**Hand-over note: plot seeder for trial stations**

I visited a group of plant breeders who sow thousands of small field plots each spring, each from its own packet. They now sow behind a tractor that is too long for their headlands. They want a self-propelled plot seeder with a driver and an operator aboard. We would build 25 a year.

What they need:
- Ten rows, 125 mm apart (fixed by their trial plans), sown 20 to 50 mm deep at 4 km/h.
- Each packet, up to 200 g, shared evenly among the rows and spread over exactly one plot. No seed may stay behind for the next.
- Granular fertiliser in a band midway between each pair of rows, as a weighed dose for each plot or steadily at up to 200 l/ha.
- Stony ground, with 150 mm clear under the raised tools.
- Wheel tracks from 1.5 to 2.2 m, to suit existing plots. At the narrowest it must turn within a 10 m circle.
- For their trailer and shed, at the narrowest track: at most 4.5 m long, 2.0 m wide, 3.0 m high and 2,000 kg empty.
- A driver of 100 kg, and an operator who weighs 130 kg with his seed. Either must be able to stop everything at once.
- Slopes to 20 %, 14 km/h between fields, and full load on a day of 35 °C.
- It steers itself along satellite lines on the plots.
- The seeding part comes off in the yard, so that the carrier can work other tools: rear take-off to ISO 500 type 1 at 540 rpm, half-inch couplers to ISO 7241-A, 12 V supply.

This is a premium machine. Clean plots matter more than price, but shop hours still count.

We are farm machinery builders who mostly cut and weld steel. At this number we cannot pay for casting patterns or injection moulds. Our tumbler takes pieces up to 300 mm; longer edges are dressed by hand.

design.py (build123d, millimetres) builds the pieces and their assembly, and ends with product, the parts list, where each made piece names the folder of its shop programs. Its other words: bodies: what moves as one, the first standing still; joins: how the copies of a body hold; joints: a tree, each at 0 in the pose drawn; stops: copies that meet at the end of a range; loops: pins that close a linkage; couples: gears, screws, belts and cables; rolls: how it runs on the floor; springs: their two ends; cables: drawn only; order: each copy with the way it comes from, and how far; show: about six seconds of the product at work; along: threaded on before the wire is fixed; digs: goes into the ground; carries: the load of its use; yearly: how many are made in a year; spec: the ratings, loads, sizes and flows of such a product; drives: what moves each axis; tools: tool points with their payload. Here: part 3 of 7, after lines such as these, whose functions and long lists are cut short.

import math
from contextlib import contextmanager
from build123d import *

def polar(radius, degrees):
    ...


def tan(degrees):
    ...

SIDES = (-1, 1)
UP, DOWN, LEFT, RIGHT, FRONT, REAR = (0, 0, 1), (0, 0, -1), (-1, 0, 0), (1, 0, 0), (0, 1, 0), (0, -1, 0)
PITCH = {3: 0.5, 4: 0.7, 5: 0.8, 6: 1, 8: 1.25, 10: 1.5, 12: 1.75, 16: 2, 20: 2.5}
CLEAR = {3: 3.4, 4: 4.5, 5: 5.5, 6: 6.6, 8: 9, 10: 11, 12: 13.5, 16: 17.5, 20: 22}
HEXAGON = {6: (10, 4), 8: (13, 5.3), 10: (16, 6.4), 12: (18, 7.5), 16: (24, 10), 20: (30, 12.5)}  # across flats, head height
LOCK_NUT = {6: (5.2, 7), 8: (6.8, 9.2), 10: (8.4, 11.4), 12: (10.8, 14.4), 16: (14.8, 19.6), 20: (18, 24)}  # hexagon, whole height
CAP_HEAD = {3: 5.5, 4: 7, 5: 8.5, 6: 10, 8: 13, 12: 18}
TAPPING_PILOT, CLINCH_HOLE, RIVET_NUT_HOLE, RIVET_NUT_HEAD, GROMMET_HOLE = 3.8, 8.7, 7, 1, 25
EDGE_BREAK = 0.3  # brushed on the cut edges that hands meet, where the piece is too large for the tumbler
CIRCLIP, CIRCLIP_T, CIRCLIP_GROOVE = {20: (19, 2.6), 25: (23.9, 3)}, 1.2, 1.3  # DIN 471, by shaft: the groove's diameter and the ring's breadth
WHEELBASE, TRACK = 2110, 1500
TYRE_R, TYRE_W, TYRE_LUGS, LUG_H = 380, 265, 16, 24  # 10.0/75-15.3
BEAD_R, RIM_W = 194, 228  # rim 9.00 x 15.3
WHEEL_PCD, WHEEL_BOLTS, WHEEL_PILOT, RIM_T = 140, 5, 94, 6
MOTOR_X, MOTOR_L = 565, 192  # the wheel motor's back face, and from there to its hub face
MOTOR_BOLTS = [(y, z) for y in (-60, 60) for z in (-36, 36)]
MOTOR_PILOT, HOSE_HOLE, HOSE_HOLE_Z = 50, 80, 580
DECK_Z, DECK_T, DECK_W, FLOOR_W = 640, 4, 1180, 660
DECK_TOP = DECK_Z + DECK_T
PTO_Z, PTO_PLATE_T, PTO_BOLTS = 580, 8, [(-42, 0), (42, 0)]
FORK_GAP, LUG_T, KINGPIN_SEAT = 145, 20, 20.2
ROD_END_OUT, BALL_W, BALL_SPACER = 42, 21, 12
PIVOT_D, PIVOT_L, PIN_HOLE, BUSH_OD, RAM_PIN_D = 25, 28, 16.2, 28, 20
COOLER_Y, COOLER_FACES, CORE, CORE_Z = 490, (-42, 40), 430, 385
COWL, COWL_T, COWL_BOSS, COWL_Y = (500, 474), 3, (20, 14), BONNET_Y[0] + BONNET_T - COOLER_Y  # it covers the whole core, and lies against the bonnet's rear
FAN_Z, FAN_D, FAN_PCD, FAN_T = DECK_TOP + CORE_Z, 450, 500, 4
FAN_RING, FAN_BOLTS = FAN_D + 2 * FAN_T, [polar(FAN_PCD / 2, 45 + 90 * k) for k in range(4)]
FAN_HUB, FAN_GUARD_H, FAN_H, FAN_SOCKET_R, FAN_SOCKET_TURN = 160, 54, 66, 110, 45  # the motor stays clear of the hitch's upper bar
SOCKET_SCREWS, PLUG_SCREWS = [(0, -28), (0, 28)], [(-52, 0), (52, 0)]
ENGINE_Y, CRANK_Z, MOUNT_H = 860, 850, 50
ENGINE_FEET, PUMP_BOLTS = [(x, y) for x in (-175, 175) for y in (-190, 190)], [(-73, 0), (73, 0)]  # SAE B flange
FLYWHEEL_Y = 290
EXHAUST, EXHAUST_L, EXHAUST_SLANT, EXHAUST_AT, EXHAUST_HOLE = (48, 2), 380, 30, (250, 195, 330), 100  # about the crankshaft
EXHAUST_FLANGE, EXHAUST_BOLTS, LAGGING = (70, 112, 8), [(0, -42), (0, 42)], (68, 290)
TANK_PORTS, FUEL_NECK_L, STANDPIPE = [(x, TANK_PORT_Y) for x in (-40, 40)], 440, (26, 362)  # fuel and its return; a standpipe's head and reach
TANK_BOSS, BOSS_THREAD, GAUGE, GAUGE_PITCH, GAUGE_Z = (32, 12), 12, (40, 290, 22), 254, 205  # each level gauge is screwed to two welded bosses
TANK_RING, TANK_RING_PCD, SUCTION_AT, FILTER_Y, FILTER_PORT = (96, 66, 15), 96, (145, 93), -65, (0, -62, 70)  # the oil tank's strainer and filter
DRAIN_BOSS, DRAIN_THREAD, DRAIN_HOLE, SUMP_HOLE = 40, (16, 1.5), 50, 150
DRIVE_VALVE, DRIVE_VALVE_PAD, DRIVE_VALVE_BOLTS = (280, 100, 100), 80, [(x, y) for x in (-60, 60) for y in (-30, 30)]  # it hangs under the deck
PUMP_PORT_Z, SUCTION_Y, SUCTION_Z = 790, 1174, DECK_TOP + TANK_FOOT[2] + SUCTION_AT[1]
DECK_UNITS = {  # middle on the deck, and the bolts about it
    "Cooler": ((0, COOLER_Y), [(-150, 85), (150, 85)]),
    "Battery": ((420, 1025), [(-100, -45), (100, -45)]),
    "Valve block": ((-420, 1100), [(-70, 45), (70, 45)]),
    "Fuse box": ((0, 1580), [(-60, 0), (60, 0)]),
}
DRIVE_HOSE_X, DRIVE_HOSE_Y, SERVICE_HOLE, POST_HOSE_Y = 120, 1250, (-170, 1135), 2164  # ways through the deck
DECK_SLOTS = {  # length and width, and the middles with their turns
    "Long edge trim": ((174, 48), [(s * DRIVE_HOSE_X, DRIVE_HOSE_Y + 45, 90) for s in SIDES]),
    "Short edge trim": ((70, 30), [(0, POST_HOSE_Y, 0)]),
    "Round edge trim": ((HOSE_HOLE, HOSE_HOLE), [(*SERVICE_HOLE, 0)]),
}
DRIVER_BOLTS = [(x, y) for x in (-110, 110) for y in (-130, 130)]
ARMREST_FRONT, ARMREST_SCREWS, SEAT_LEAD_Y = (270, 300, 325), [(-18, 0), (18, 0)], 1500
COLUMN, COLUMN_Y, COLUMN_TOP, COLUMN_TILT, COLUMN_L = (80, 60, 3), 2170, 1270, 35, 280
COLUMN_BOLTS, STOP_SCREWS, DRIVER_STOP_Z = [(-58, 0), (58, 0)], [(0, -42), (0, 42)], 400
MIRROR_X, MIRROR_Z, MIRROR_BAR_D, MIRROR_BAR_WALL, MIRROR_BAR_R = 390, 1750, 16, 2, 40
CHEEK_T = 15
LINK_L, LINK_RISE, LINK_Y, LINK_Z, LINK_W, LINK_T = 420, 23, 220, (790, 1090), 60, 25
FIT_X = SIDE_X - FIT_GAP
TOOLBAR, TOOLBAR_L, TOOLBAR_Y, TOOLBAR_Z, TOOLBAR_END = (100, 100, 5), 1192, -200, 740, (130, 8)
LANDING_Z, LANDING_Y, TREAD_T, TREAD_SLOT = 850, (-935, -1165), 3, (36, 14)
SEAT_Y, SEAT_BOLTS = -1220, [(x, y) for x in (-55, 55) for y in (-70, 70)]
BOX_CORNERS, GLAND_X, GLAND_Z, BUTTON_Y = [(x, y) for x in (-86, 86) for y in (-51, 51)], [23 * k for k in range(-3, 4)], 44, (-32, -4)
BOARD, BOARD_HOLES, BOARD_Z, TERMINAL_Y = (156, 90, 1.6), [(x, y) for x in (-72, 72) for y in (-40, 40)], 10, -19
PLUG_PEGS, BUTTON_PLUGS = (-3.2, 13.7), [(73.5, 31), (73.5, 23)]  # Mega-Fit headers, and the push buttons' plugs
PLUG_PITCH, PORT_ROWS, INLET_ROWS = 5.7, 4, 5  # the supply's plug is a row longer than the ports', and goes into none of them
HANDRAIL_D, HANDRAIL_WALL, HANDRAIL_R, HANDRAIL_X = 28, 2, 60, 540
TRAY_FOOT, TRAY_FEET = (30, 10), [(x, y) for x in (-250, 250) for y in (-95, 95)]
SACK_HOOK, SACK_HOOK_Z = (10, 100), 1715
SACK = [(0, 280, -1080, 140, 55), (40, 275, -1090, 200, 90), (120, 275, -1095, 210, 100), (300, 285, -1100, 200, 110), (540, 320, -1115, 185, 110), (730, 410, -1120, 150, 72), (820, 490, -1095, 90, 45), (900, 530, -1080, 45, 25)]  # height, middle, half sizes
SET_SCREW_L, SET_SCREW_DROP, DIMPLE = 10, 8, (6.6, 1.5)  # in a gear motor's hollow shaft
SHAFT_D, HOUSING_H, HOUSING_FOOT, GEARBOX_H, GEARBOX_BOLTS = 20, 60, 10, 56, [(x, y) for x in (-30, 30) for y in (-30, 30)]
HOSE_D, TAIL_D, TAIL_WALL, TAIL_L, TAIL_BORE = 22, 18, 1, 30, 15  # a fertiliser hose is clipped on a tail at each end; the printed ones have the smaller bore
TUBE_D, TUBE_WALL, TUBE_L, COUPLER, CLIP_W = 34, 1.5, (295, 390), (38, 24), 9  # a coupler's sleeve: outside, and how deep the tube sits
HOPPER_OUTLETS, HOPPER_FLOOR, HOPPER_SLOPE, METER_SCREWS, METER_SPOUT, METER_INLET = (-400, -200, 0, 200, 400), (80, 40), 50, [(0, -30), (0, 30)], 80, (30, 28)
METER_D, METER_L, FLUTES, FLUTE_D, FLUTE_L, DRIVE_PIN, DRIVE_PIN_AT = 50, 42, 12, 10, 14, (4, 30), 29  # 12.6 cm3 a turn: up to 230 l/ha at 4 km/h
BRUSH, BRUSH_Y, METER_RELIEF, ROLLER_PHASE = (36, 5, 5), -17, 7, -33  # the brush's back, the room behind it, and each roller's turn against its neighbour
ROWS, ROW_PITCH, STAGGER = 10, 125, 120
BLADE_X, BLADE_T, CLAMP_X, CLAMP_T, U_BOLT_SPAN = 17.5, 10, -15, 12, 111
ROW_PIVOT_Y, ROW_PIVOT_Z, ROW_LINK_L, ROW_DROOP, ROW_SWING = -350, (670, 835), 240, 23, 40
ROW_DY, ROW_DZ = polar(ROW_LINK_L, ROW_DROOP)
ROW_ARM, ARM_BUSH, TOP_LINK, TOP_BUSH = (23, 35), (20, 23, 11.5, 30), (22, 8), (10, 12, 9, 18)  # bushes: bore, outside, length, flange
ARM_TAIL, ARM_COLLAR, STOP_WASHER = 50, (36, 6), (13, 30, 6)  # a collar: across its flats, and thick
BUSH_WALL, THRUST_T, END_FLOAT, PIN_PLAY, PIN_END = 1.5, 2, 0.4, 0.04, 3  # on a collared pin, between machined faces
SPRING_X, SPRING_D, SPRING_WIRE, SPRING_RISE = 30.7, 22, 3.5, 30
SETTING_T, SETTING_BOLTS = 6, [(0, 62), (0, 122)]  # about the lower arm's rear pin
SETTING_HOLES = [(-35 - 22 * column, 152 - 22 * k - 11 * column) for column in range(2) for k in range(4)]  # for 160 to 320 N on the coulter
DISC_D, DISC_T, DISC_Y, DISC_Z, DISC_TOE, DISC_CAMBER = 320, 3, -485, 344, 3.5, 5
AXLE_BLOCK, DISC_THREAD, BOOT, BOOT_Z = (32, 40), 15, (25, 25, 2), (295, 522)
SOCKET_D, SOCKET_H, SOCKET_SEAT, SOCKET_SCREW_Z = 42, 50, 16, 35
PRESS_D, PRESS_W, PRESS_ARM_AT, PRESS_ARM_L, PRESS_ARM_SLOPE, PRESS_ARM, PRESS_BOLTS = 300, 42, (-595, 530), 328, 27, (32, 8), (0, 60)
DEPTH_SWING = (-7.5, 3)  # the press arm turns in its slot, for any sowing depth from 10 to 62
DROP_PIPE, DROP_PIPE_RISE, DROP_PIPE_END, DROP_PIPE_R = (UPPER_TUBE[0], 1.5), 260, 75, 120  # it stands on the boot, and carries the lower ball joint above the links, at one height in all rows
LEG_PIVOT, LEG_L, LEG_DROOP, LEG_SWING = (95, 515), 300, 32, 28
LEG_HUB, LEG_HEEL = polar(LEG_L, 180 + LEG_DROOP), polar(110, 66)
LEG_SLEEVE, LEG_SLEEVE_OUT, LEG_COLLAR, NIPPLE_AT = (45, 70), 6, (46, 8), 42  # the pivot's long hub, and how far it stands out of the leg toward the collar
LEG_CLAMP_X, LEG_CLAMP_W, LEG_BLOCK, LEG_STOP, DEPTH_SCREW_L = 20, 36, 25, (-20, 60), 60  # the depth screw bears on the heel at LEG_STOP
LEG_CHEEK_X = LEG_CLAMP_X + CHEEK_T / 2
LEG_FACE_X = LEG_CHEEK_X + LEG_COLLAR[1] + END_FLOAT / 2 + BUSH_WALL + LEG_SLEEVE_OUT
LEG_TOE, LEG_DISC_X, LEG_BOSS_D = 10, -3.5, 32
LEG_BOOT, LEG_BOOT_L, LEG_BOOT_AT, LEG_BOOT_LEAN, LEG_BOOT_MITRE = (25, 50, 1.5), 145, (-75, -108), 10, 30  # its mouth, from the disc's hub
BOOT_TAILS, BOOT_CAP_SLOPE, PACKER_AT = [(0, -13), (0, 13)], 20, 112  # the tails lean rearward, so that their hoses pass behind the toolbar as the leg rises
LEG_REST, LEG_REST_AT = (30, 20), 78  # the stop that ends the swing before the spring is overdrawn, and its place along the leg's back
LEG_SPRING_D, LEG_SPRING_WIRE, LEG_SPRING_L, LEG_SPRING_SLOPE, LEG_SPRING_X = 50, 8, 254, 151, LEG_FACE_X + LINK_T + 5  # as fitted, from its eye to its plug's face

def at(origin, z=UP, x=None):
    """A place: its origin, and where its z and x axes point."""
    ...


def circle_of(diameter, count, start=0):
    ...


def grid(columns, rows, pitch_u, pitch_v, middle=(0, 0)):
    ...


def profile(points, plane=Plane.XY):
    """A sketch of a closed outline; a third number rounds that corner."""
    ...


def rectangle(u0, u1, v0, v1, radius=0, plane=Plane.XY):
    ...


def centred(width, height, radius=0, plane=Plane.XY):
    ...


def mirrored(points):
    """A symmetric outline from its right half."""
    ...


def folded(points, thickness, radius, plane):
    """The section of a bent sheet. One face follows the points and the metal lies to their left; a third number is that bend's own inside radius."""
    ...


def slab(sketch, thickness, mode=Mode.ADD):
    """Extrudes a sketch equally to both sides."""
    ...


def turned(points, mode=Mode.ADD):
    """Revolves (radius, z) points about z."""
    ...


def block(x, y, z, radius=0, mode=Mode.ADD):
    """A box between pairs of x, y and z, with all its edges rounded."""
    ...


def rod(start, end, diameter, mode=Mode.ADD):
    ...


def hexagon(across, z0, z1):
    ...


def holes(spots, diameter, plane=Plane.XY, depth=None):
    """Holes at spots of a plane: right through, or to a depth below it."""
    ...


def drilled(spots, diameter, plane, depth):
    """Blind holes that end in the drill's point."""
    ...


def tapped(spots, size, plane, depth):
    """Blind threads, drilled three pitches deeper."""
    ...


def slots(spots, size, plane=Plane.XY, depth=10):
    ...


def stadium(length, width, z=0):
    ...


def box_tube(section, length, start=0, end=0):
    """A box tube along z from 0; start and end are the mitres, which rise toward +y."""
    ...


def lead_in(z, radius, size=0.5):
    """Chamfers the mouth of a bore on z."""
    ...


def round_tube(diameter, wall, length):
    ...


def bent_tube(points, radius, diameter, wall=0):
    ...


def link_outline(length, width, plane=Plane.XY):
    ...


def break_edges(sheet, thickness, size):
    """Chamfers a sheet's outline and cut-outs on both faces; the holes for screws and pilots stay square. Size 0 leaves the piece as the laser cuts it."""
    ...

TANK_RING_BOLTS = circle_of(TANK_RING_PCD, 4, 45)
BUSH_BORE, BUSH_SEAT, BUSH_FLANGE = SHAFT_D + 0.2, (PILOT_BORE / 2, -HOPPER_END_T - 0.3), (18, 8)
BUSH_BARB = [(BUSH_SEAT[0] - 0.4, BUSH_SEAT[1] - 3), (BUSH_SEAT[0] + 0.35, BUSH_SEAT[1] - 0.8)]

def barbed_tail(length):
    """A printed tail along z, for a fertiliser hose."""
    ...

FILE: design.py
def make_granule_meter():
    """The flutes carry rearward under a brush, which gives way to a granule that stands proud; behind it the housing stands well clear of the roller.
    It is close only in front, where the flutes come up empty."""
    with BuildPart() as housing:
        floor, throat, (length, width), rear, waist = HOPPER_FLOOR[1], -52, METER_INLET, -METER_D / 2 - METER_RELIEF, -16
        back, front = (BRUSH_Y + s * (BRUSH[1] / 2 + 0.1) for s in SIDES)
        slab(profile(mirrored([(36, floor), (36, -18, 10), (12, throat)]), Plane.YZ), METER_L)
        add(barbed_tail(METER_SPOUT + throat).moved(at((0, 0, throat), DOWN)))
        slab(profile([(width / 2, floor), (back, floor), (back, floor - 7), (rear, 14), (rear, waist), (width / 2, waist)], Plane.YZ), length, Mode.SUBTRACT)
        with BuildSketch(Plane.XY.offset(throat + 2)) as outlet:
            Circle(TAIL_BORE / 2)
        loft([rectangle(-length / 2, length / 2, rear, width / 2, 0, Plane.XY.offset(waist)), outlet.sketch], mode=Mode.SUBTRACT)
        holes([(0, 0)], TAIL_BORE)
        holes([(0, 0)], METER_D + 0.6, Plane.YZ)
        block((-BRUSH[0] / 2 - 0.2, BRUSH[0] / 2 + 0.2), (back, front), (floor - BRUSH[2], floor), mode=Mode.SUBTRACT)
        holes(METER_SCREWS, TAPPING_PILOT, Plane.XY.offset(floor), 14)
    return housing.part


def make_meter_brush():
    with BuildPart() as brush:  # its back lies in two notches of the housing, under the hopper's floor; the bristles trail on the roller
        length, width, height = BRUSH
        block((-length / 2, length / 2), (BRUSH_Y - width / 2, BRUSH_Y + width / 2), (HOPPER_FLOOR[1] - height, HOPPER_FLOOR[1]))
        slab(rectangle(BRUSH_Y - 2, BRUSH_Y + 2, 0, HOPPER_FLOOR[1] - height, 0, Plane.YZ), METER_INLET[0] - 0.2)
        holes([(0, 0)], METER_D, Plane.YZ)
    return brush.part


def make_fluted_roller():
    """Its plain ends run in the housing and seal it. It floats by 1 mm on the shaft and the pin, so the housings need not be in line."""
    with BuildPart() as roller:
        bore, r, half, hub = SHAFT_D / 2 + 1, METER_D / 2, METER_L / 2, DRIVE_PIN[1] / 2 + 2
        turned([(bore, -half), (r - 0.5, -half), (r, 0.5 - half), (r, half), (hub, half), (hub, DRIVE_PIN_AT + 8), (bore, DRIVE_PIN_AT + 8)])
        for s in SIDES:  # two rows, half a flute apart
            with Locations((0, 0, s * (FLUTE_L / 2 + 1))), PolarLocations(r, FLUTES, s * 90 / FLUTES):
                Cylinder(FLUTE_D / 2, FLUTE_L, mode=Mode.SUBTRACT)
        slots([(0, DRIVE_PIN_AT)], (DRIVE_PIN[0] + 2, DRIVE_PIN[0] + 0.6), Plane.XZ, r)
    return roller.part


GRANULE_SHAFT_X, GRANULE_DIMPLE_X = (-FIT_X - GEARBOX_H - 16, FIT_X + 12), -FIT_X - GEARBOX_H - SET_SCREW_DROP


def make_granule_shaft():
    with BuildPart() as shaft:
        rod((0, 0, GRANULE_SHAFT_X[0]), (0, 0, GRANULE_SHAFT_X[1]), SHAFT_D)
        chamfer(shaft.edges().filter_by(GeomType.CIRCLE), EDGE_BREAK)
        for k, x in enumerate(HOPPER_OUTLETS):  # no two rows of flutes reach their brushes together
            holes([(0, x + DRIVE_PIN_AT)], DRIVE_PIN[0], Plane.XZ.rotated((0, 0, k * ROLLER_PHASE)))
        drilled([(0, 0)], DIMPLE[0], Plane(at((-SHAFT_D / 2, 0, GRANULE_DIMPLE_X), LEFT)), DIMPLE[1])
    return shaft.part


def make_shaft_bearing():
    with BuildPart() as bearing:  # its barb snaps behind the hopper's end
        barb = [*BUSH_BARB, (BUSH_BARB[1][0], BUSH_SEAT[1])]
        turned([(0, barb[0][1]), *barb, BUSH_SEAT, (BUSH_SEAT[0], 0), (BUSH_FLANGE[0], 0), BUSH_FLANGE, (0, BUSH_FLANGE[1])])
        holes([(0, 0)], BUSH_BORE)
    return bearing.part


# ---------------------------------------------------------------- row units


def make_clamp_plate():
    with BuildPart() as plate:
        slab(rectangle(CLAMP_X - 16, BLADE_X + 14, -74, 74, 6, Plane.XZ), CLAMP_T)
        holes(grid(1, 2, 0, U_BOLT_SPAN, (CLAMP_X, 0)), CLEAR[10], Plane.XZ)
    return plate.part


# The arm's tail swings between two screws' heads
ARM_STOPS = [Vector(ARM_TAIL, side * (ROW_ARM[1] + CAP_HEAD[12]) / 2).rotate(Axis.Z, ROW_DROOP - swing) for side, swing in ((1, 0), (-1, ROW_SWING))]


def row_blade(stagger):
    with BuildPart() as blade:
        y, (low, high), root = ROW_PIVOT_Y - stagger, ROW_PIVOT_Z, TOOLBAR_Y - TOOLBAR[0] / 2 - CLAMP_T
        outline = [(root, TOOLBAR_Z - 40), (root, TOOLBAR_Z + 40), (y + 20, high + 22, 15), (y - 20, high + 22, 18), (y - 24, low - 22, 18), (y + 32, low - 58, 15), (y + 58, low - 58, 15)]
        slab(profile(outline, Plane.YZ), BLADE_T)
        holes([(y, low)], PIN_HOLE, Plane.YZ)
        holes([(y, high), (y, low + SPRING_RISE)], 8, Plane.YZ)
        holes([(y + stop.X, low + stop.Y) for stop in ARM_STOPS], 12, Plane.YZ)
    return blade.part


def make_short_blade():
    return row_blade(0)


def make_long_blade():
    return row_blade(STAGGER)


def lower_arm(width, edge=0):
    with BuildPart() as arm:
        half = ROW_ARM[1] / 2
        slab(rectangle(-ARM_TAIL - 10, ROW_LINK_L + half, -half, half, 8), width)
        holes([(0, 0), (ROW_LINK_L, 0)], ARM_BUSH[1])  # H7, for two bushes at each end
        break_edges(arm, width, edge)
    return arm.part


def make_lower_arm():
    return lower_arm(ROW_ARM[0], EDGE_BREAK)  # both sides are milled, to 0.1


def collared_pin(across, collar, diameter, hub, size, seat, tail):
    """Its nut draws a wide hexagon collar against a plate on z = 0. A bushed hub runs beyond the collar, behind a washer and a circlip, where no nut can pinch it."""
    with BuildPart() as pin:
        r, m, groove = (diameter - PIN_PLAY) / 2, size / 2, circlip_face(collar, hub)
        root, relief, floor, end = m - 0.75 * PITCH[size], -seat - 2 * PITCH[size], CIRCLIP[diameter][0] / 2, groove + PIN_END
        hexagon(across, 0, collar)
        turned([(0, 0), (m, 0), (m, -seat), (root, -seat), (root, relief), (m, relief), (m, m - root - tail), (root, -tail), (0, -tail)])
        turned([(0, 0), (r + 2, 0), (r + 2, collar), (r, collar, 0.4), (r, end - 1), (r - 1, end), (0, end)])
        revolve(rectangle(floor, r + 1, groove - CIRCLIP_GROOVE, groove, 0, Plane.XZ), Axis.Z, mode=Mode.SUBTRACT)
    return pin.part


def circlip_face(collar, hub):
    """The outer flank of a collared pin's groove."""
    return collar + hub + 2 * BUSH_WALL + END_FLOAT + THRUST_T + CIRCLIP_T


ARM_PIN = (*ARM_COLLAR, ARM_BUSH[0], ROW_ARM[0], 16, 5, 33)


def make_arm_pin():
    return collared_pin(*ARM_PIN)


def make_top_link():
    with BuildPart() as link:
        slab(link_outline(ROW_LINK_L, TOP_LINK[0]), TOP_LINK[1])
        holes([(0, 0), (ROW_LINK_L, 0)], TOP_BUSH[1])  # H7, for the bushes
    return link.part


def on_press_arm(reach):
    u, v = polar(reach, PRESS_ARM_SLOPE)
    return PRESS_ARM_AT[0] - u, PRESS_ARM_AT[1] - v


def make_coulter_holder(edge=EDGE_BREAK):
    with BuildPart() as holder:
        y, (low, high) = ROW_PIVOT_Y - ROW_DY, (z - ROW_DZ for z in ROW_PIVOT_Z)
        heel = [(-606, 610, 30), (-625, 595, 4), (-613, 568, 10), (-670, 520, 12), (-670, 490, 12), (-645, 465, 12), (-512, 465, 5), (-512, 515, 5)]
        slab(profile([(y + 19, high + 24, 15), (y - 19, high + 24, 15), *heel, (y + 24, 530, 10), (y + 24, low + 24, 20)], Plane.YZ), BLADE_T)
        holes([(y, low)], PIN_HOLE, Plane.YZ)
        holes([(y, high)], 8, Plane.YZ)
        holes([(y + u, low + v) for u, v in SETTING_BOLTS], CLEAR[8], Plane.YZ)
        holes([on_press_arm(reach) for reach in PRESS_BOLTS], 10, Plane.YZ)
        break_edges(holder, BLADE_T, edge)
    return holder.part


def make_setting_plate():
    with BuildPart() as plate:  # the spring's anchor is moved from hole to hole, with the module raised
        slab(profile([(17, 46, 5), (17, 140, 5), (-15, 140, 5), (-15, 170, 5), (-72, 170, 12), (-72, 58, 12), (-19, 46, 20)], Plane.YZ), SETTING_T)
        holes(SETTING_BOLTS + SETTING_HOLES, 8, Plane.YZ)
    return plate.part


def make_seed_boot():
    with BuildPart() as boot:
        box_tube(BOOT, BOOT_Z[1] - BOOT_Z[0])
    return boot.part


SOCKET_OUTSIDE = [(BOOT[0] / 2 + 2, 0), (SOCKET_D / 2, 15)]
SOCKET_BORE = [(DROP_PIPE[0] / 2 + 1, SOCKET_H), *[(DROP_PIPE[0] / 2 + 0.15, z) for z in (SOCKET_H - 2, SOCKET_SEAT)], (DROP_PIPE[0] / 2 - DROP_PIPE[1], SOCKET_SEAT), (BOOT[0] / 2 - BOOT[2], 4)]
PIPE_SCREWS = [at((0, 0, SOCKET_SCREW_Z), way) for way in (LEFT, FRONT)]


def make_hose_socket():
    with BuildPart() as socket:  # two screws hold the drop pipe on its shoulder; a cone leads on into the boot, with no ledge for seed to stay on
        turned([*SOCKET_OUTSIDE, (SOCKET_D / 2, SOCKET_H), *SOCKET_BORE, (SOCKET_BORE[-1][0], 0)])
        for screw in PIPE_SCREWS:
            holes([(0, 0)], 6, Plane(screw).offset(SOCKET_D / 2), SOCKET_D / 2)
    return socket.part


def disc_seat(side):
    """A slanted, milled end of the axle block: the discs close toward the front and the bottom."""
    return at((side * AXLE_BLOCK[0] / 2, 0, 0), (side, tan(DISC_TOE), -tan(DISC_CAMBER)))


def make_axle_block():
    with BuildPart() as wedge:
        Box(2 * AXLE_BLOCK[0], AXLE_BLOCK[1], AXLE_BLOCK[1])
        for s in SIDES:
            split(bisect_by=Plane(disc_seat(s)), keep=Keep.BOTTOM)
        for s in SIDES:
            tapped([(0, 0)], 12, Plane(disc_seat(s)), DISC_THREAD)
    return wedge.part


def make_press_arm(edge=EDGE_BREAK):
    with BuildPart() as arm:
        half, clamp = PRESS_ARM[0] / 2, PRESS_BOLTS[1]
        low, high = (clamp * tan(angle) for angle in DEPTH_SWING)
        ends = [(PRESS_ARM_L + half, -half, 15), (PRESS_ARM_L + half, half, 15)]
        slab(profile([(-half, -half, 15), (clamp, low - half - 2, 60), *ends, (clamp, high + half + 2, 60), (-half, half, 15)]), PRESS_ARM[1])
        holes([(0, 0)], CLEAR[10])
        slots([(clamp, (low + high) / 2)], (high - low + CLEAR[10], CLEAR[10], 90))
        holes([(PRESS_ARM_L, 0)], 12.5)
        break_edges(arm, PRESS_ARM[1], edge)
    return arm.part


# ---------------------------------------------------------------- fertiliser coulters, about their pivots


def make_leg_clamp():
    with BuildPart() as plate:
        slab(centred(LEG_CLAMP_W, 148, 6, Plane.XZ), CLAMP_T)
        holes(grid(1, 2, 0, U_BOLT_SPAN), CLEAR[10], Plane.XZ)
    return plate.part


def make_leg_bracket():
    with BuildPart() as bracket:
        root, middle = TOOLBAR_Y + TOOLBAR[0] / 2 + CLAMP_T - LEG_PIVOT[0], TOOLBAR_Z - LEG_PIVOT[1]
        slab(profile([(root, middle + 40), (-140, middle + 40, 60), (-12, 85, 80), (48, -31, 28), (-22, -31, 28), (-120, 6, 12), (-120, 55, 20), (-92, 95, 40), (-150, middle - 40, 30), (root, middle - 40)], Plane.YZ), CHEEK_T)
        holes([(0, 0)], KINGPIN_SEAT, Plane.YZ)
    return bracket.part


LEG_BACK = [(-34, 24), (LEG_HUB[0] + 8, LEG_HUB[1] + 26)]  # the leg's upper edge, which meets the stop at full swing


def make_fertiliser_leg(edge=EDGE_BREAK):
    """A trailing arm; its spring pulls on the heel, and gives way at a stone."""
    with BuildPart() as leg:
        (y, z), (u, v), (back, pad) = LEG_HUB, LEG_HEEL, LEG_STOP
        heel = [LEG_BACK[0], (back, 36, 10), (back, pad + 16, 6), (u - 24, pad + 20, 10), (u - 14, v + 22, 12), (u + 22, v + 12, 14), (42, -32, 40)]
        slab(profile([*heel, (y + 2, z - 26, 30), (y - 112, z - 15, 8), (y - 112, z + 20, 8), (*LEG_BACK[1], 40)], Plane.YZ), LINK_T)
        holes([(0, 0)], LEG_SLEEVE[0] + 0.4, Plane.YZ)
        holes([LEG_HEEL], 8, Plane.YZ)
        break_edges(leg, LINK_T, edge)
    return leg.part


def make_leg_hub():
    with BuildPart() as hub:  # it is welded through the leg, and has a bush at each end with grease between them
        rod((0, 0, 0), (0, 0, LEG_SLEEVE[1]), LEG_SLEEVE[0])
        holes([(0, 0)], BUSH_OD)  # H7, reamed after welding
        holes([(0, NIPPLE_AT)], 6, Plane.YZ.offset(LEG_SLEEVE[0] / 2), LEG_SLEEVE[0] / 2)
        for z in (0, LEG_SLEEVE[1]):
            lead_in(z, BUSH_OD / 2, 1)
    return hub.part


LEG_PIN = (*LEG_COLLAR, PIVOT_D, LEG_SLEEVE[1], 20, 9, 43)


def make_leg_pin():
    return collared_pin(*LEG_PIN)


LEG_BLOCK_L, LEG_BOSS_L, PACKER_L = LEG_FACE_X + LINK_T - LEG_CHEEK_X, LEG_FACE_X - LEG_DISC_X, LEG_FACE_X - LEG_BOOT[0] / 2


def make_spring_block():
    with BuildPart() as anchor:  # the spring's tension bolt passes through it
        extrude(centred(LEG_BLOCK, LEG_BLOCK), round(LEG_SPRING_X - LEG_CHEEK_X + 18))
        holes([(0, LEG_SPRING_X - LEG_CHEEK_X)], CLEAR[12], Plane.YZ)
    return anchor.part


def make_leg_stop():
    with BuildPart() as stop:
        extrude(centred(*LEG_REST), LEG_BLOCK_L)
    return stop.part


def make_depth_block():
    with BuildPart() as stop:
        extrude(centred(LEG_BLOCK, LEG_BLOCK), LEG_BLOCK_L)
        holes([(0, LEG_BLOCK_L - LINK_T / 2)], 12, Plane.YZ)
    return stop.part


LEG_DISC_SEAT = at((0, 0, LEG_BOSS_L), (tan(LEG_TOE), 0, 1))  # with x forward: the disc opens the furrow in front of the boot


def make_disc_boss():
    with BuildPart() as boss:
        rod((0, 0, 0), (0, 0, 2 * LEG_BOSS_L), LEG_BOSS_D)
        split(bisect_by=Plane(LEG_DISC_SEAT), keep=Keep.BOTTOM)
        tapped([(0, 0)], 12, Plane(LEG_DISC_SEAT), DISC_THREAD)
    return boss.part


def make_boot_packer():
    with BuildPart() as packer:
        extrude(centred(LEG_BLOCK, LEG_BLOCK), PACKER_L)
    return packer.part


def make_fertiliser_boot():
    with BuildPart() as boot:  # it runs in the disc's lee, and its mouth opens rearward
        box_tube(LEG_BOOT, LEG_BOOT_L, start=-LEG_BOOT_MITRE, end=BOOT_CAP_SLOPE)
    return boot.part


def make_boot_cap():
    with BuildPart() as cap:
        extrude(centred(LEG_BOOT[0], round(LEG_BOOT[1] * math.hypot(1, tan(BOOT_CAP_SLOPE))), 2 * LEG_BOOT[2]), LEG_BOOT[2])
        holes(BOOT_TAILS, TAIL_D + 0.2)
    return cap.part


def make_hose_tail():
    with BuildPart() as tail:
        round_tube(TAIL_D, TAIL_WALL, TAIL_L)
    return tail.part


# ---------------------------------------------------------------- electronics


def make_driver_board():
    with BuildPart() as board:
        extrude(centred(*BOARD[:2]), BOARD[2])
        holes(BOARD_HOLES, 3.2)
        for x, rows in zip(GLAND_X, [INLET_ROWS] + [PORT_ROWS] * len(GLAND_X[1:])):
            holes([(x + PLUG_PEGS[0], TERMINAL_Y + y) for y in (-PLUG_PEGS[1], PLUG_PEGS[1] + (rows - PORT_ROWS) * PLUG_PITCH)], 3)
    return board.part


# ---------------------------------------------------------------- standard parts


def shank(diameter, length, start=0):
    r = diameter / 2
    turned([(0, start), (r, start), (r, 0.5 - length), (r - 0.5, -length), (0, -length)])


def make_bolt(size, length):
    with BuildPart() as bolt:
        hexagon(HEXAGON[size][0], 0, HEXAGON[size][1])
        shank(size, length)
    return bolt.part


def make_cap_screw(size, length):
    with BuildPart() as screw:
        rod((0, 0, 0), (0, 0, size), CAP_HEAD[size])
        shank(size, length)
        extrude(profile(circle_of(0.9 * size, 6), Plane.XY.offset(size)), -size / 2, mode=Mode.SUBTRACT)
    return screw.part


def make_tapping_screw(length):
    with BuildPart() as screw:
        turned([(0, -length), (0.5, -length), (2.4, 3.8 - length), (2.4, 0), (4.55, 0), (4.55, 2.3), (3, 4), (0, 4)])
    return screw.part


def make_thumb_screw():
    with BuildPart() as screw:
        turned([(0, 0), (6, 0), (6, 10), (11.4, 10), (12, 10.6), (12, 14.4), (11.4, 15), (0, 15)])
        with Locations((0, 0, 12.5)), PolarLocations(12, 69):
            Box(0.6, 0.6, 5, rotation=(0, 0, 45), mode=Mode.SUBTRACT)
        shank(6, 12)
    return screw.part


def make_lock_nut(size):
    with BuildPart() as nut:
        hexagon(HEXAGON[size][0], 0, LOCK_NUT[size][0])
        rod((0, 0, 0), (0, 0, LOCK_NUT[size][1]), 0.9 * HEXAGON[size][0])
        holes([(0, 0)], size)
    return nut.part


def make_thin_nut(across, height, size):
    with BuildPart() as nut:
        hexagon(across, 0, height)
        holes([(0, 0)], size)
    return nut.part


def make_washer(bore, outside, thickness):
    with BuildPart() as washer:
        round_tube(outside, (outside - bore) / 2, thickness)
    return washer.part


def make_circlip(shaft):
    with BuildPart() as clip:
        groove, breadth = CIRCLIP[shaft]
        round_tube(groove + 2 * breadth, breadth, CIRCLIP_T)
        extrude(rectangle(groove / 2, groove / 2 + 4.2, -5.5, 5.5, 1.5), CIRCLIP_T)
        extrude(rectangle(0, shaft, -1, 1), CIRCLIP_T, mode=Mode.SUBTRACT)
        holes(grid(1, 2, 0, 6.4, (groove / 2 + 2, 0)), 2)
    return clip.part


def make_grease_nipple():
    with BuildPart() as nipple:
        hexagon(7, 0, 3)
        turned([(0, 3), (2.4, 3), (2.4, 6), (3.25, 7.5), (2, 10), (0, 10)])
        shank(6, 5.5)
    return nipple.part


def make_grommet(bore):
    with BuildPart() as grommet:  # pushed into a 2 mm panel
        r = GROMMET_HOLE / 2
        turned([(bore / 2, -6, 0.4), (r - 0.5, -6), (r + 1, -2.5), (r + 1, -2), (r, -2), (r, 0), (r + 3, 0), (r + 3, 2, 0.8), (bore / 2, 2, 0.4)])
    return grommet.part


def make_edge_trim(name):
    with BuildPart() as trim:  # a rubber U round the edge of a slot in the deck
        (length, width), _ = DECK_SLOTS[name]
        extrude(stadium(length, width), DECK_T)
        for z in (-2, DECK_T):
            extrude(stadium(length + 6, width + 6, z), 2)
        extrude(stadium(length - 4, width - 4, -2), DECK_T + 4, mode=Mode.SUBTRACT)
    return trim.part


def make_tube_plug():
    with BuildPart() as plug:
        r, rib = HANDRAIL_D / 2, HANDRAIL_D / 2 - HANDRAIL_WALL + 0.02
        turned([(0, 4), (r, 4, 1.6), (r, 0), (rib, 0), (rib, -11), (rib - 1.2, -13), (rib - 2.8, -13), (rib - 2.8, 0), (0, 0)])
    return plug.part


def make_clinch_nut():
    with BuildPart() as nut:
        turned([(3, -0.9), (CLINCH_HOLE / 2, -0.9), (CLINCH_HOLE / 2, 0), (5.5, 0), (5.5, 4), (3, 4)])
    return nut.part


def make_tray_foot():
    with BuildPart() as foot:
        r, height = TRAY_FOOT[0] / 2, TRAY_FOOT[1]
        turned([(0, 0), (r, 0), (r - 2, -height, 2), (0, -height)])
    return foot.part


def make_hose_clip(diameter):
    with BuildPart() as clip:
        r = diameter / 2
        revolve(rectangle(r, r + 0.7, -CLIP_W / 2, CLIP_W / 2, 0, Plane.XZ), Axis.Z)
        block((r + 0.3, r + 9), (-8, 8), (-5.5, 5.5))
        rod((r + 5, 0, 0), (r + 5, 15, 0), 7)
    return clip.part


def make_drive_pin():
    with BuildPart() as pin:
        diameter, length = DRIVE_PIN
        turned([(diameter / 2 - 0.8, 0), (diameter / 2, 0), (diameter / 2, -length), (diameter / 2 - 0.8, -length)])
        block((-0.25, 0.25), (-diameter, 0), (-length, 0), mode=Mode.SUBTRACT)
    return pin.part


def make_rivet_nut():
    with BuildPart() as nut:
        r = RIVET_NUT_HOLE / 2
        turned([(2.8, RIVET_NUT_HEAD), (5, RIVET_NUT_HEAD), (5, 0), (r, 0), (r, -11.6), (r - 0.4, -12), (2.5, -12), (2.5, -6.5), (2.8, -6.5)])
    return nut.part


def make_push_button():
    with BuildPart() as button:
        turned([(0, -16), (6, -16), (6, 0), (9, 0), (9, 4), (6.5, 5), (6.5, 7), (0, 7.5)])
    return button.part


def make_flanged_bush(bore, outside, length, flange):
    with BuildPart() as bush:
        wall = (outside - bore) / 2
        turned([(bore / 2, wall - length), (outside / 2, wall - length), (outside / 2, 0), (flange / 2, 0), (flange / 2, wall), (bore / 2, wall, 0.9 * wall)])
    return bush.part


def make_bearing_ring(bore, outside, width, inner):
    with BuildPart() as ring:
        split_at = bore + 0.32 * (outside - bore)
        round_tube(*((split_at, (split_at - bore) / 2) if inner else (outside, (outside - split_at) / 2 - 0.1)), width)
    return ring.part


def make_set_screw():
    with BuildPart() as screw:
        shank(6, SET_SCREW_L)
    return screw.part


def make_shoulder_screw():
    with BuildPart() as screw:
        turned([(0, 17), (7.5, 17), (8, 16.5), (8, 10), (4.99, 10), (4.99, 0), (4, 0), (4, -13), (0, -13)])
        extrude(profile(circle_of(5.8, 6), Plane.XY.offset(17)), -3.5, mode=Mode.SUBTRACT)
    return screw.part


U_BOLT_LEG = 88


def make_u_bolt():
    with BuildPart() as bolt:
        back, half = TOOLBAR[0] / 2 + 5, U_BOLT_SPAN / 2
        bent_tube([(0, -U_BOLT_LEG, half), (0, back, half), (0, back, -half), (0, -U_BOLT_LEG, -half)], 12, 10)
    return bolt.part


def make_rod_end():
    with BuildPart() as body:
        rod((0, -7.5, 0), (0, 7.5, 0), 42)
        shank(16, 66, -17)
        Sphere(14.32, mode=Mode.SUBTRACT)
    return body.part


def make_rod_end_ball():
    with BuildPart() as ball:
        Sphere(14.29)
        Box(30, BALL_W, 30, mode=Mode.INTERSECT)
        holes([(0, 0)], 16, Plane.XZ)
    return ball.part


def ram_eye(x, way, pin):
    rod((x, -12.5, 0), (x, 12.5, 0), 40)
    block((x, x + 24 * way), (-12.5, 12.5), (-16, 16))
    holes([(x, 0)], pin + 0.2, Plane.XZ)


RAM_DEAD_L, RAM_PORT_Z, STEERING_STROKE, LIFT_STROKE = 175, 35, 175, 150  # from pin to pin, less the stroke


def ram_ports(stroke):
    return 46, stroke + 74


def make_ram_barrel(stroke, pin):
    with BuildPart() as barrel:
        front = stroke + RAM_DEAD_L - 36
        rod((24, 0, 0), (front, 0, 0), 50)
        chamfer(barrel.edges().filter_by(GeomType.CIRCLE), 2)
        revolve(rectangle(front - 10, front - 8.5, 24, 26), Axis.X, mode=Mode.SUBTRACT)  # the joint of the screwed gland
        for x in ram_ports(stroke):
            rod((x, 0, 0), (x, 0, RAM_PORT_Z), 21.2)
            holes([(x, 0)], BANJO_D, Plane.XY.offset(RAM_PORT_Z), 12)  # G 1/4
        rod((42, 0, 0), (front - 65, 0, 0), 40, Mode.SUBTRACT)
        rod((front - 66, 0, 0), (front + 1, 0, 0), 25.1, Mode.SUBTRACT)
        ram_eye(0, 1, pin)
    return barrel.part


def make_ram_rod(stroke, pin):
    with BuildPart() as piston:
        rod((42, 0, 0), (74, 0, 0), 39.9)
        rod((42, 0, 0), (stroke + RAM_DEAD_L - 22, 0, 0), 25)
        ram_eye(stroke + RAM_DEAD_L, -1, pin)
    return piston.part


BANJO_H, BANJO_D, VALVE_PORTS = 22, 13.2, [(x, -20, 52) for x in (76, 100)]  # G 1/4


def make_holding_valve():
    """It sits on the lift ram's ports, with no hose between them."""
    with BuildPart() as valve:
        (cap, head), top = ram_ports(LIFT_STROKE), RAM_PORT_Z + BANJO_H
        block((cap - 16, cap + 22), (-16, 16), (RAM_PORT_Z, top), 2)
        block((cap + 16, cap + 68), (-20, 20), (RAM_PORT_Z - 5, top + 14), 2)
        rod((cap + 60, 0, top - BANJO_H / 2), (head, 0, top - BANJO_H / 2), 10)
        rod((head, 0, RAM_PORT_Z), (head, 0, top), 24)
        holes([(cap, 0), (head, 0)], BANJO_D + 0.2)
    return valve.part


def make_banjo_bolt():
    with BuildPart() as bolt:
        hexagon(19, 0, 7)
        shank(BANJO_D, BANJO_H + 10)
    return bolt.part


def make_drain_plug():
    with BuildPart() as plug:
        rod((0, 0, 0), (0, 0, 3), 21)
        hexagon(17, 3, 9)
        shank(DRAIN_THREAD[0], 12)
    return plug.part


def make_blanking_plug():
    with BuildPart() as plug:
        hexagon(19, 0, 4)
        shank(16, 8)
    return plug.part


def make_gland():
    with BuildPart() as gland:
        hexagon(19, 0, 3.5)
        turned([(0, -8), (8, -8), (8, 0), (7.6, 0), (7.6, 5.5), (10.6, 5.5), (10.6, 19), (7.6, 25), (0, 25)])
        holes([(0, 0)], 10)
    return gland.part


# ---------------------------------------------------------------- bought units of the carrier


def make_tyre():
    with BuildPart() as tyre:
        half, bead, crown = TYRE_W / 2, RIM_W / 2, TYRE_R - LUG_H
        for k in range(2 * TYRE_LUGS):
            tread = Plane.XY.rotated((180 * (k + 0.5) / TYRE_LUGS, 0, 0)).offset(crown - 55)
            extrude(profile([(SIDES[k % 2] * x, y) for x, y in ((4, 58), (half, -50), (half, -84), (4, 22))], tread), LUG_H + 60, dir=tread.z_dir)
        revolve(profile(mirrored([(half - 16, BEAD_R + 90), (half - 6, TYRE_R - 16), (half - 24, TYRE_R - 5), (20, TYRE_R)])), Axis.X, mode=Mode.INTERSECT)
        revolve(profile(mirrored([(bead, BEAD_R), (bead, BEAD_R + 20), (half + 4, BEAD_R + 75, 90), (half - 10, crown - 36), (half - 45, crown - 8), (20, crown)])), Axis.X)
        revolve(profile(mirrored([(bead - 22, BEAD_R - 1), (half - 16, BEAD_R + 75, 70), (half - 36, crown - 32, 35)])), Axis.X, mode=Mode.SUBTRACT)
    return tyre.part


def make_rim():
    """Its axis is z, which points outward; the hub's face lies on z = 0."""
    with BuildPart() as rim:
        middle, bead, well = TRACK / 2 - MOTOR_X - MOTOR_L, RIM_W / 2, BEAD_R - 24
        barrel = [(BEAD_R + 18, bead), (BEAD_R, bead), (BEAD_R, bead - 35), (well, bead - 60)]
        barrel = [(r, middle + z) for r, z in barrel] + [(r, middle - z) for r, z in barrel[::-1]]
        revolve(folded(barrel[::-1], 4, 0.5, Plane.XZ), Axis.Z)
        turned([(WHEEL_PILOT / 2, 0), (105, 0), (135, 18), (well - 2, 18), (well - 2, 18 + RIM_T), (133, 18 + RIM_T), (103, RIM_T), (WHEEL_PILOT / 2, RIM_T)])
        holes(circle_of(WHEEL_PCD, WHEEL_BOLTS), CLEAR[16])
    return rim.part


def make_wheel_motor():
    with BuildPart() as case:
        pilot = MOTOR_PILOT / 2 - 0.02
        turned([(0, -10), (pilot - 1, -10), (pilot, -9), (pilot, 0), (85, 0), (90, 5), (90, 55), (104, 60), (104, 105), (75, 120), (62, 168), (35.1, 168), (35.1, 50), (0, 50)])
        holes([(z, y) for y, z in MOTOR_BOLTS], 16, Plane(at((0, 0, 0), DOWN)), 24)
    return case.part


def make_wheel_hub():
    with BuildPart() as hub:
        turned([(0, 51), (35, 51), (35, 168.5), (60, 168.5), (88, 172), (88, MOTOR_L), (46.9, MOTOR_L), (46.9, MOTOR_L + 14), (30, MOTOR_L + 20), (0, MOTOR_L + 20)])
        holes(circle_of(WHEEL_PCD, WHEEL_BOLTS), 16)
    return hub.part

def make_engine():
    """About the middle of its crankshaft; the flywheel is at the front."""
    with BuildPart() as engine:
        foot = DECK_TOP + MOUNT_H - CRANK_Z
        block((-125, 125), (-230, 210), (-130, 260), 15)  # crankcase
        block((-105, 105), (-190, 170), (-195, -110), 20)  # sump
        block((-110, 110), (-215, 195), (240, 370), 12)  # cylinder head
        block((-80, 80), (-200, 180), (350, 440), 30)  # rocker cover
        rod((0, 200, 0), (0, FLYWHEEL_Y, 0), 300)  # flywheel housing with the flexible coupling
        rod((0, -262, 0), (0, -220, 0), 150)  # pulley
        rod((-175, -150, 170), (-175, -10, 170), 145)  # alternator
        rod((160, -20, -20), (160, 150, -20), 90)  # starter
        hexagon(19, -203, -190)  # drain plug
        out, ahead, up = EXHAUST_AT
        rod((180, -150, up), (180, 150, up), 170)  # exhaust filter
        rod((180, 140, up), (180, ahead + 32, up), 62)
        rod((180, ahead, up), EXHAUST_AT, EXHAUST[0] + 6)
        outlet = Plane(at(EXHAUST_AT, RIGHT))
        extrude(centred(*EXHAUST_FLANGE[:2], 20, outlet), -14)
        holes(EXHAUST_BOLTS, 8, outlet, 14)
        holes([(0, 0)], EXHAUST[0] - 2 * EXHAUST[1], outlet, 60)
        rod((-170, -140, 370), (-170, 150, 370), 150)  # air filter
        for x, y in ENGINE_FEET:
            block((x * 0.5, x * 1.18), (y - 30, y + 30), (foot, foot + 14))
            block((x * 0.5, x * 0.72), (y - 20, y + 20), (foot, foot + 60))
        holes(ENGINE_FEET, CLEAR[12], Plane.XY.offset(foot + 14), 14)
        face = Plane(at((0, FLYWHEEL_Y, 0), FRONT))
        holes(PUMP_BOLTS, 12, face, 25)
        holes([(0, 0)], 101.6, face, 10)
    return engine.part


def make_engine_mount():
    with BuildPart() as mount:
        turned([(0, -37), (6, -37), (6, 0), (37.5, 0), (37.5, 3), (33, 25), (37.5, 47), (37.5, MOUNT_H), (6, MOUNT_H), (6, 37), (0, 37)])
    return mount.part


def make_pumps():
    with BuildPart() as pumps:
        extrude(centred(180, 110, 30), 14)
        rod((0, 0, -9), (0, 0, 0), 101.5)
        block((-55, 55), (-80, 80), (10, 215), 10)  # variable piston pump
        block((-45, 45), (-125, -70), (50, 170), 6)  # its servo
        block((-45, 45), (-50, 50), (205, 320), 14)  # gear pump
        block((45, 125), (-30, 30), (160, 205), 6)
        rod((95, 0, 200), (95, 0, 310), 76)  # charge filter
        ports, inlet, low = DRIVE_HOSE_Y - ENGINE_Y - FLYWHEEL_Y, SUCTION_Y - ENGINE_Y - FLYWHEEL_Y, CRANK_Z - SUCTION_Z
        rod((-DRIVE_HOSE_X, 35, ports), (DRIVE_HOSE_X, 35, ports), 40)
        for s in SIDES:  # the loop's elbows
            rod((s * DRIVE_HOSE_X, 13, ports), (s * DRIVE_HOSE_X, CRANK_Z - PUMP_PORT_Z, ports), 44)
        rod((0, low, 1), (0, low, 275), 46)  # suction manifold, to the charge pump and the gear pump
        rod((0, low, inlet), (60, low, inlet), 42)
        for z in (180, 250):
            rod((0, 40, z), (0, low, z), 36)
        holes(PUMP_BOLTS, CLEAR[12])
    return pumps.part


def deck_threads(unit):
    holes(DECK_UNITS[unit][1], 8, Plane.XY.offset(14), 14)


def make_cooler():
    with BuildPart() as cooler:
        block((-260, 260), COOLER_FACES, (0, 630), 8)
        block((-190, 190), (20, 100), (0, 18))
        for y in COOLER_FACES:  # the core between the tanks
            block((-CORE / 2, CORE / 2), (y - 4, y + 4), (CORE_Z - CORE / 2, CORE_Z + CORE / 2), mode=Mode.SUBTRACT)
        slots(grid(1, 17, 0, 25, (0, CORE_Z)), (CORE - 10, 10), Plane.XZ, 50)
        deck_threads("Cooler")
        face, depth = Plane(at((0, COWL_Y, CORE_Z), REAR)), COOLER_FACES[0] - COWL_Y  # the cowl is shut all round: the fan draws only through the core
        extrude(centred(*COWL, 2 * COWL_T, face), -depth)
        extrude(centred(*(size - 2 * COWL_T for size in COWL), COWL_T, face.offset(-COWL_T)), COWL_T - depth, mode=Mode.SUBTRACT)
        for x, z in FAN_BOLTS:
            rod((x, COWL_Y, CORE_Z + z), (x, COWL_Y + COWL_BOSS[1], CORE_Z + z), COWL_BOSS[0])
        holes([(0, 0)], FAN_RING + 1.5, face, COWL_T)
        holes(FAN_BOLTS, 8, face, COWL_BOSS[1])
    return cooler.part


BATTERY_POLES = [(x, -45, 213) for x in (-100, 100)]


def make_battery():
    with BuildPart() as battery:
        block((-130, 130), (-75, 80), (0, 195), 5)
        for x, y, z in BATTERY_POLES:
            rod((x, y, 190), (x, y, z), 18)
        deck_threads("Battery")
    return battery.part


REGULATOR_SEAT, REGULATOR_THREAD = at((-100, 0, 85), LEFT), (22.2, 1.814, 14)  # cavity SAE 10-3, 7/8-14 UNF: diameter, pitch, length


def make_valve_block():
    with BuildPart() as valves:
        block((-100, 100), (-55, 65), (0, 110), 3)
        for x in (-66, 0, 66):  # steering, lift, take-off
            block((x - 23, x + 23), (-40, 40), (105, 165), 3)
            rod((x, -72, 138), (x, 72, 138), 42)
        holes([(0, 0)], REGULATOR_THREAD[0], Plane(REGULATOR_SEAT), REGULATOR_THREAD[2] + 3)
        holes([(0, 0)], 17.5, Plane(REGULATOR_SEAT), 50)
        deck_threads("Valve block")
    return valves.part


def make_flow_regulator():
    """It passes 3.8 l/min to the lift's section at any load, and the rest of the gear pump's 54 to the tank: the module rises in 3 s and sinks in 1.8."""
    with BuildPart() as cartridge:
        hexagon(27, 0, 12)
        rod((0, 0, 0), (0, 0, 34), 20)
        shank(REGULATOR_THREAD[0], REGULATOR_THREAD[2])
        shank(17.4, 47)
    return cartridge.part


def make_drive_valve():
    """Its two feet lie against the deck's underside, on z = 0."""
    with BuildPart() as valve:
        (width, depth, height), top = DRIVE_VALVE, -DRIVE_VALVE_PAD
        extrude(centred(144, depth - 6, 6), top)
        extrude(centred(96, depth), top, mode=Mode.SUBTRACT)
        block((-width / 2, width / 2), (-depth / 2, depth / 2), (top - height, top), 3)
        for x in (-60, 60):  # the coils that switch the dividers in and release the brakes
            rod((x, 0, top - height), (x, 0, top - height - 55), 38)
        holes(DRIVE_VALVE_BOLTS, 8, Plane.XY, 16)
    return valve.part


def tank_flange():
    extrude(centred(TANK_RING[0], TANK_RING[0], 14), 8)
    holes(TANK_RING_BOLTS, CLEAR[8])


STRAINER_PORT, STRAINER_THREAD, STRAINER_NECK, STRAINER_L = (60, 0, 40), (41.9, 2.309, 18), 16, 222  # G 1 1/4: diameter, pitch, length


def make_suction_flange():
    with BuildPart() as flange:
        size, _, length = STRAINER_THREAD
        tank_flange()
        turned([(0, -STRAINER_NECK), (26, -STRAINER_NECK), (26, 66, 8), (0, 66)])
        shank(size, STRAINER_NECK + length)
        rod((0, 0, STRAINER_PORT[2]), STRAINER_PORT, 42)
        holes([(0, 0)], 33, Plane.XY.offset(58), 100)
        rod((0, 0, STRAINER_PORT[2]), STRAINER_PORT, 32, Mode.SUBTRACT)
    return flange.part


def make_suction_strainer():
    with BuildPart() as strainer:  # it screws on to the suction flange; its hexagon lies just behind the tank's cover
        turned([(0, 0), (30, 0), (30, 22), (28.5, 22), (28.5, STRAINER_L - 8), (30, STRAINER_L - 8), (30, STRAINER_L), (0, STRAINER_L)])
        hexagon(24, STRAINER_L, STRAINER_L + 15)
        holes([(0, 0)], STRAINER_THREAD[0], Plane(at((0, 0, 0), DOWN)), STRAINER_L - 8)
    return strainer.part


def make_tank_cover():
    with BuildPart() as cover:
        tank_flange()
    return cover.part


def make_level_gauge():
    with BuildPart() as gauge:  # a clear column in a metal guard, with an O-ring round each port
        extrude(centred(*GAUGE[:2], 8), GAUGE[2])
        slots([(0, 0)], (GAUGE_PITCH - 40, 16, 90), Plane.XY.offset(GAUGE[2]), 3)
        holes(grid(1, 2, 0, GAUGE_PITCH), BOSS_THREAD + 1)
    return gauge.part


def make_standpipe():
    with BuildPart() as pipe:  # the fuel line's union nut screws on to its head
        head, reach = STANDPIPE
        hexagon(19, 0, 12)
        rod((0, 0, 0), (0, 0, head), 14)
        shank(BOSS_THREAD, TANK_BOSS[1])
        rod((0, 0, 0), (0, 0, -reach), 8)
        holes([(0, 0)], 6)
    return pipe.part


def make_return_filter():
    with BuildPart() as housing:
        tank_flange()
        turned([(0, -220), (31, -220), (31, 0), (34, 0), (34, 58), (36, 58), (36, 72, 3), (0, 72)])
        hexagon(27, 72, 84)  # the cover unscrews for the element
        rod((0, 0, 34), (*FILTER_PORT[:2], 34), 32)
        rod((*FILTER_PORT[:2], 16), FILTER_PORT, 36)
    return housing.part


def make_fuse_box():
    with BuildPart() as box:
        block((-120, 120), (-50, 55), (0, 105), 6)
        block((-120, 120), (-15, 55), (90, 190), 6)
        rod((0, 50, 110), (0, 78, 110), 56)  # isolator
        block((-6, 6), (70, 100), (85, 135), 3)
        deck_threads("Fuse box")
    return box.part


def make_filler_cap():
    with BuildPart() as cap:
        turned([(0, -14), (26, -14), (27.8, -6), (27.8, 0), (38, 0), (38, 16), (34, 20), (0, 20)])
    return cap.part


def make_fan_shroud():
    """Ring, guard and motor; the flange lies on z = 0, and the ring's mouth reaches into the cooler's cowl."""
    with BuildPart() as shroud:
        r, outer, flange, hub = FAN_D / 2, FAN_RING / 2, FAN_PCD / 2 + 16, FAN_HUB / 2
        turned([(r, -7, 2), (outer - 1, -7), (outer, -6), (outer, 0), (flange, 0), (flange, FAN_T), (outer, FAN_T), (outer, FAN_GUARD_H), (r, FAN_GUARD_H)])
        turned([(0, -3.5), (hub - 6, -3.5), (hub - 6, 44), (hub, 44), (hub, FAN_H), (0, FAN_H)])
        for ring in range(int(hub) + 8, int(r), 13):
            turned([(ring, FAN_GUARD_H - FAN_T), (ring + 3, FAN_GUARD_H - FAN_T), (ring + 3, FAN_GUARD_H), (ring, FAN_GUARD_H)])
        with Locations((0, 0, FAN_GUARD_H - 4)), PolarLocations((hub + r) / 2, 8):
            Box(r - hub + 4, 6, 10)
        with Locations((0, 0, FAN_H - 7)), PolarLocations((hub + FAN_SOCKET_R) / 2 - 2, 1, FAN_SOCKET_TURN):  # the keyed three-pole socket
            Box(FAN_SOCKET_R - hub + 4, 40, 14)
        holes([(0, 0)], 12.1, Plane.XY.offset(50), 54)
        holes(FAN_BOLTS, CLEAR[8])
    return shroud.part


def make_fan_rotor():
    with BuildPart() as rotor:  # its hub is a cup round the motor
        rod((0, 0, -8), (0, 0, 42), FAN_HUB)
        with Locations((0, 0, 22)), PolarLocations(143, 7):
            Box(150, 80, 3, rotation=(24, 0, 0))
        holes([(0, 0)], FAN_HUB - 2 * FAN_T, Plane.XY.offset(42), 46)
        rod((0, 0, -8), (0, 0, 49), 12)
    return rotor.part


def make_take_off_motor():
    with BuildPart() as motor:
        turned([(17.6, 0), (52, 0), (52, -20), (46, -24), (46, -150), (0, -150), (0, -50), (17.6, -50)])
        holes(PTO_BOLTS, 10, Plane.XY, 18)
    return motor.part


def make_take_off_stub():
    with BuildPart() as stub:  # ISO 500 type 1: 35 mm, six splines
        turned([(0, -49), (17.5, -49), (17.5, 106), (14.5, 110), (0, 110)])
        with Locations((0, 0, 74)), PolarLocations(17.5, 6):
            Box(6, 8.6, 76, mode=Mode.SUBTRACT)
    return stub.part


def make_take_off_guard():
    with BuildPart() as guard:
        turned([(22, 0), (62, 0), (68, 115), (71, 115), (71, 135), (65, 135), (59, 4), (22, 4)])
        holes(PTO_BOLTS, CLEAR[10])
    return guard.part


def multipole_housing(height):
    block((-60, 60), (-22, 22), (0, 4))
    block((-44, 44), (-22, 22), (0, height), 3)
    block((-36, 36), (-32, -20), (14, 36), 3)  # latch
    holes(PLUG_SCREWS, 5.5)


def make_multipole_socket():
    with BuildPart() as socket:
        multipole_housing(70)
        block((-33, 33), (-13, 13), (-14, 0))
    return socket.part


def make_bridging_plug():
    with BuildPart() as plug:  # latched in its parking housing
        multipole_housing(60)
    return plug.part


def make_round_socket():
    with BuildPart() as socket:
        extrude(centred(44, 72, 18), 4)
        turned([(0, -14), (12.5, -14), (12.5, 0), (19, 0), (19, 26), (22, 26), (22, 33), (0, 36)])
        holes(SOCKET_SCREWS, 5.5)
    return socket.part


def make_hydraulic_coupler():
    with BuildPart() as coupler:  # ISO 7241-A, half inch
        hexagon(27, 0, 12)
        turned([(0, -18), (10, -18), (10, 0), (12, 0), (12, 12), (17, 14), (17, 52), (13, 54), (13, 66), (0, 66)])
    return coupler.part


def make_driver_seat():
    with BuildPart() as seat:
        block((-140, 140), (-160, 170), (0, 75), 8)
        block((-240, 240), (-170, 290), (60, 165), 45)
        with BuildPart(mode=Mode.PRIVATE) as back:
            Box(450, 100, 460)
            fillet(back.edges(), 45)
        add(back.part.moved(Location((0, -130, 350), (8, 0, 0))))
        block((215, 325), (-140, 300), (290, 360), 25)  # armrest
        rod((270, 250, 350), (270, 270, 440), 20)
        rod((270, 268, 430), (270, 285, 510), 44)  # drive lever
        rod((270, 150, 350), (270, 150, 372), 26)  # parking brake switch
        holes(DRIVER_BOLTS, 8, Plane.XY.offset(18), 18)
        holes(ARMREST_SCREWS, 5, Plane(at(ARMREST_FRONT, FRONT)), 12)
    return seat.part


DISPLAY_PLUG = (50, -135, 52)


def make_driver_terminal():
    """Its foot lies on the armrest's front, with y down."""
    with BuildPart() as terminal:
        extrude(centred(52, 20, 4), 4)
        rod((0, 0, 2), (0, 0, 52), 14)
        rod((0, 9, 52), (0, -140, 52), 18)
        block((-95, 95), (-255, DISPLAY_PLUG[1]), (35, 70), 6)
        block((-78, 78), (-241, -149), (33, 37), mode=Mode.SUBTRACT)  # screen
        holes(ARMREST_SCREWS, CLEAR[5])
    return terminal.part


def make_steering_unit():
    with BuildPart() as unit:
        extrude(centred(140, 84, 10), 10)
        block((-42, 42), (-42, 42), (5, 125), 5)
        block((-36, 36), (35, 95), (20, 110), 5)  # the valve and its actuator, for automatic steering
        turned([(0, 120), (30, 120), (21, 150), (21, COLUMN_L - 76), (0, COLUMN_L - 76)])
        holes([(0, 0)], 20.1, Plane.XY.offset(COLUMN_L - 76), 70)
        holes(COLUMN_BOLTS, CLEAR[8])
    return unit.part


def make_steering_wheel():
    with BuildPart() as wheel:
        revolve(rectangle(147, 177, -15, 15, 13, Plane.XZ), Axis.Z)
        turned([(0, -145), (10, -145), (10, -75.5), (26, -75.5), (38, -40), (38, -28), (0, -24)])
        for x, y in circle_of(320, 3, 270):
            rod((x / 12, y / 12, -46), (x, y, -2), 17)
    return wheel.part


def make_mirror():
    with BuildPart() as mirror_head:
        slab(profile([(x, 88 + z, 36) for x, z in circle_of(200, 4, 20)], Plane.XZ), 30)
        fillet(mirror_head.edges().filter_by(Plane.XZ), 8)
        rod((0, 0, -30), (0, 0, 28), 26)
        holes([(0, 0)], MIRROR_BAR_D, Plane.XY, 30)
    return mirror_head.part


def make_stop_box():
    with BuildPart() as box:
        extrude(centred(30, 98, 6), 4)
        extrude(centred(68, 68, 6), 53)
        holes(STOP_SCREWS, CLEAR[5])
    return box.part


def make_stop_button():
    with BuildPart() as button:
        turned([(0, 53), (14.5, 53), (14.5, 73), (20, 75), (20, 88), (12, 92), (0, 92)])
    return button.part


# ---------------------------------------------------------------- bought units of the module


def make_operator_seat():
    with BuildPart() as seat:
        block((-78, 78), (-98, 98), (0, 20), 3)
        slab(profile([(-95, 8, 6), (20, 8, 6), (-25, 345, 12), (-140, 345, 12)], Plane.YZ), 160)  # suspension housing
        slab(profile([(0, 60), (60, 60, 15), (230, 112), (230, 130), (0, 130)], Plane.YZ), 130)  # its arm
        rod((-102, 85, -50), (-102, 60, 115), 40)  # damper
        rod((-105, 60, 105), (0, 60, 105), 24)
        block((-84, 84), (-143, -22), (338, 346), 2)  # the housing's cap
        rod((0, -115, 340), (0, -115, 362), 40)  # weight adjuster
        back = Plane(at((0, -132, 285), (0, -337, -45)))  # its window, pointer and scale
        slots([(0, 0)], (86, 18, 90), back, 6)
        extrude(centred(18, 4, 0, back.offset(-7)), 5)
        slots(grid(2, 6, 44, 14), (14, 2), back, 0.6)
        for y, z in ((-70, 38), (-38, 135), (-115, 325)):  # the heads of the suspension's pins
            rod((-87, y, z), (87, y, z), 22)
        with BuildPart() as cushion:
            extrude(centred(440, 400, 130, Plane.XY.offset(126).shift_origin((0, 165, 126))), 84)
            fillet(cushion.edges().filter_by(Plane.XY), 38)
        with BuildPart():  # the backrest wraps round into the armrests
            extrude(profile(mirrored([(235, -100, 170), (235, 135, 26), (180, 135, 26), (180, -35, 110)]), Plane.XY.offset(280)), 190)
            slab(profile([(115, 298, 30), (115, 368, 35), (-20, 372, 40), (-60, 450, 25), (-120, 450), (-120, 285), (0, 285)], Plane.YZ), 600, Mode.INTERSECT)
        holes(SEAT_BOLTS, 8, Plane.XY.offset(16), 16)
    return seat.part


def make_sack():
    with BuildPart() as sack:
        for z, x, y, half_x, half_y in SACK:
            with BuildSketch(Plane.XY.offset(z)):
                with Locations((x, y)):
                    RectangleRounded(2 * half_x, 2 * half_y, 0.8 * half_y)
        loft(ruled=True)
        holes([(HANDRAIL_X, SACK_HOOK_Z - LANDING_Z)], SACK_HOOK[0] + 0.4, Plane.XZ)  # eyelets
    return sack.part


def make_antenna():
    with BuildPart() as antenna:
        turned([(0, 0), (55, 0), (74, 34), (74, 42, 4), (40, 54, 60), (0, 54)])
        holes([(0, 0)], 15.88, Plane.XY.offset(18), 18)  # 5/8-11 UNC
    return antenna.part


def make_antenna_bolt():
    with BuildPart() as bolt:
        hexagon(23.8, 0, 10)
        shank(15.88, 22)
    return bolt.part
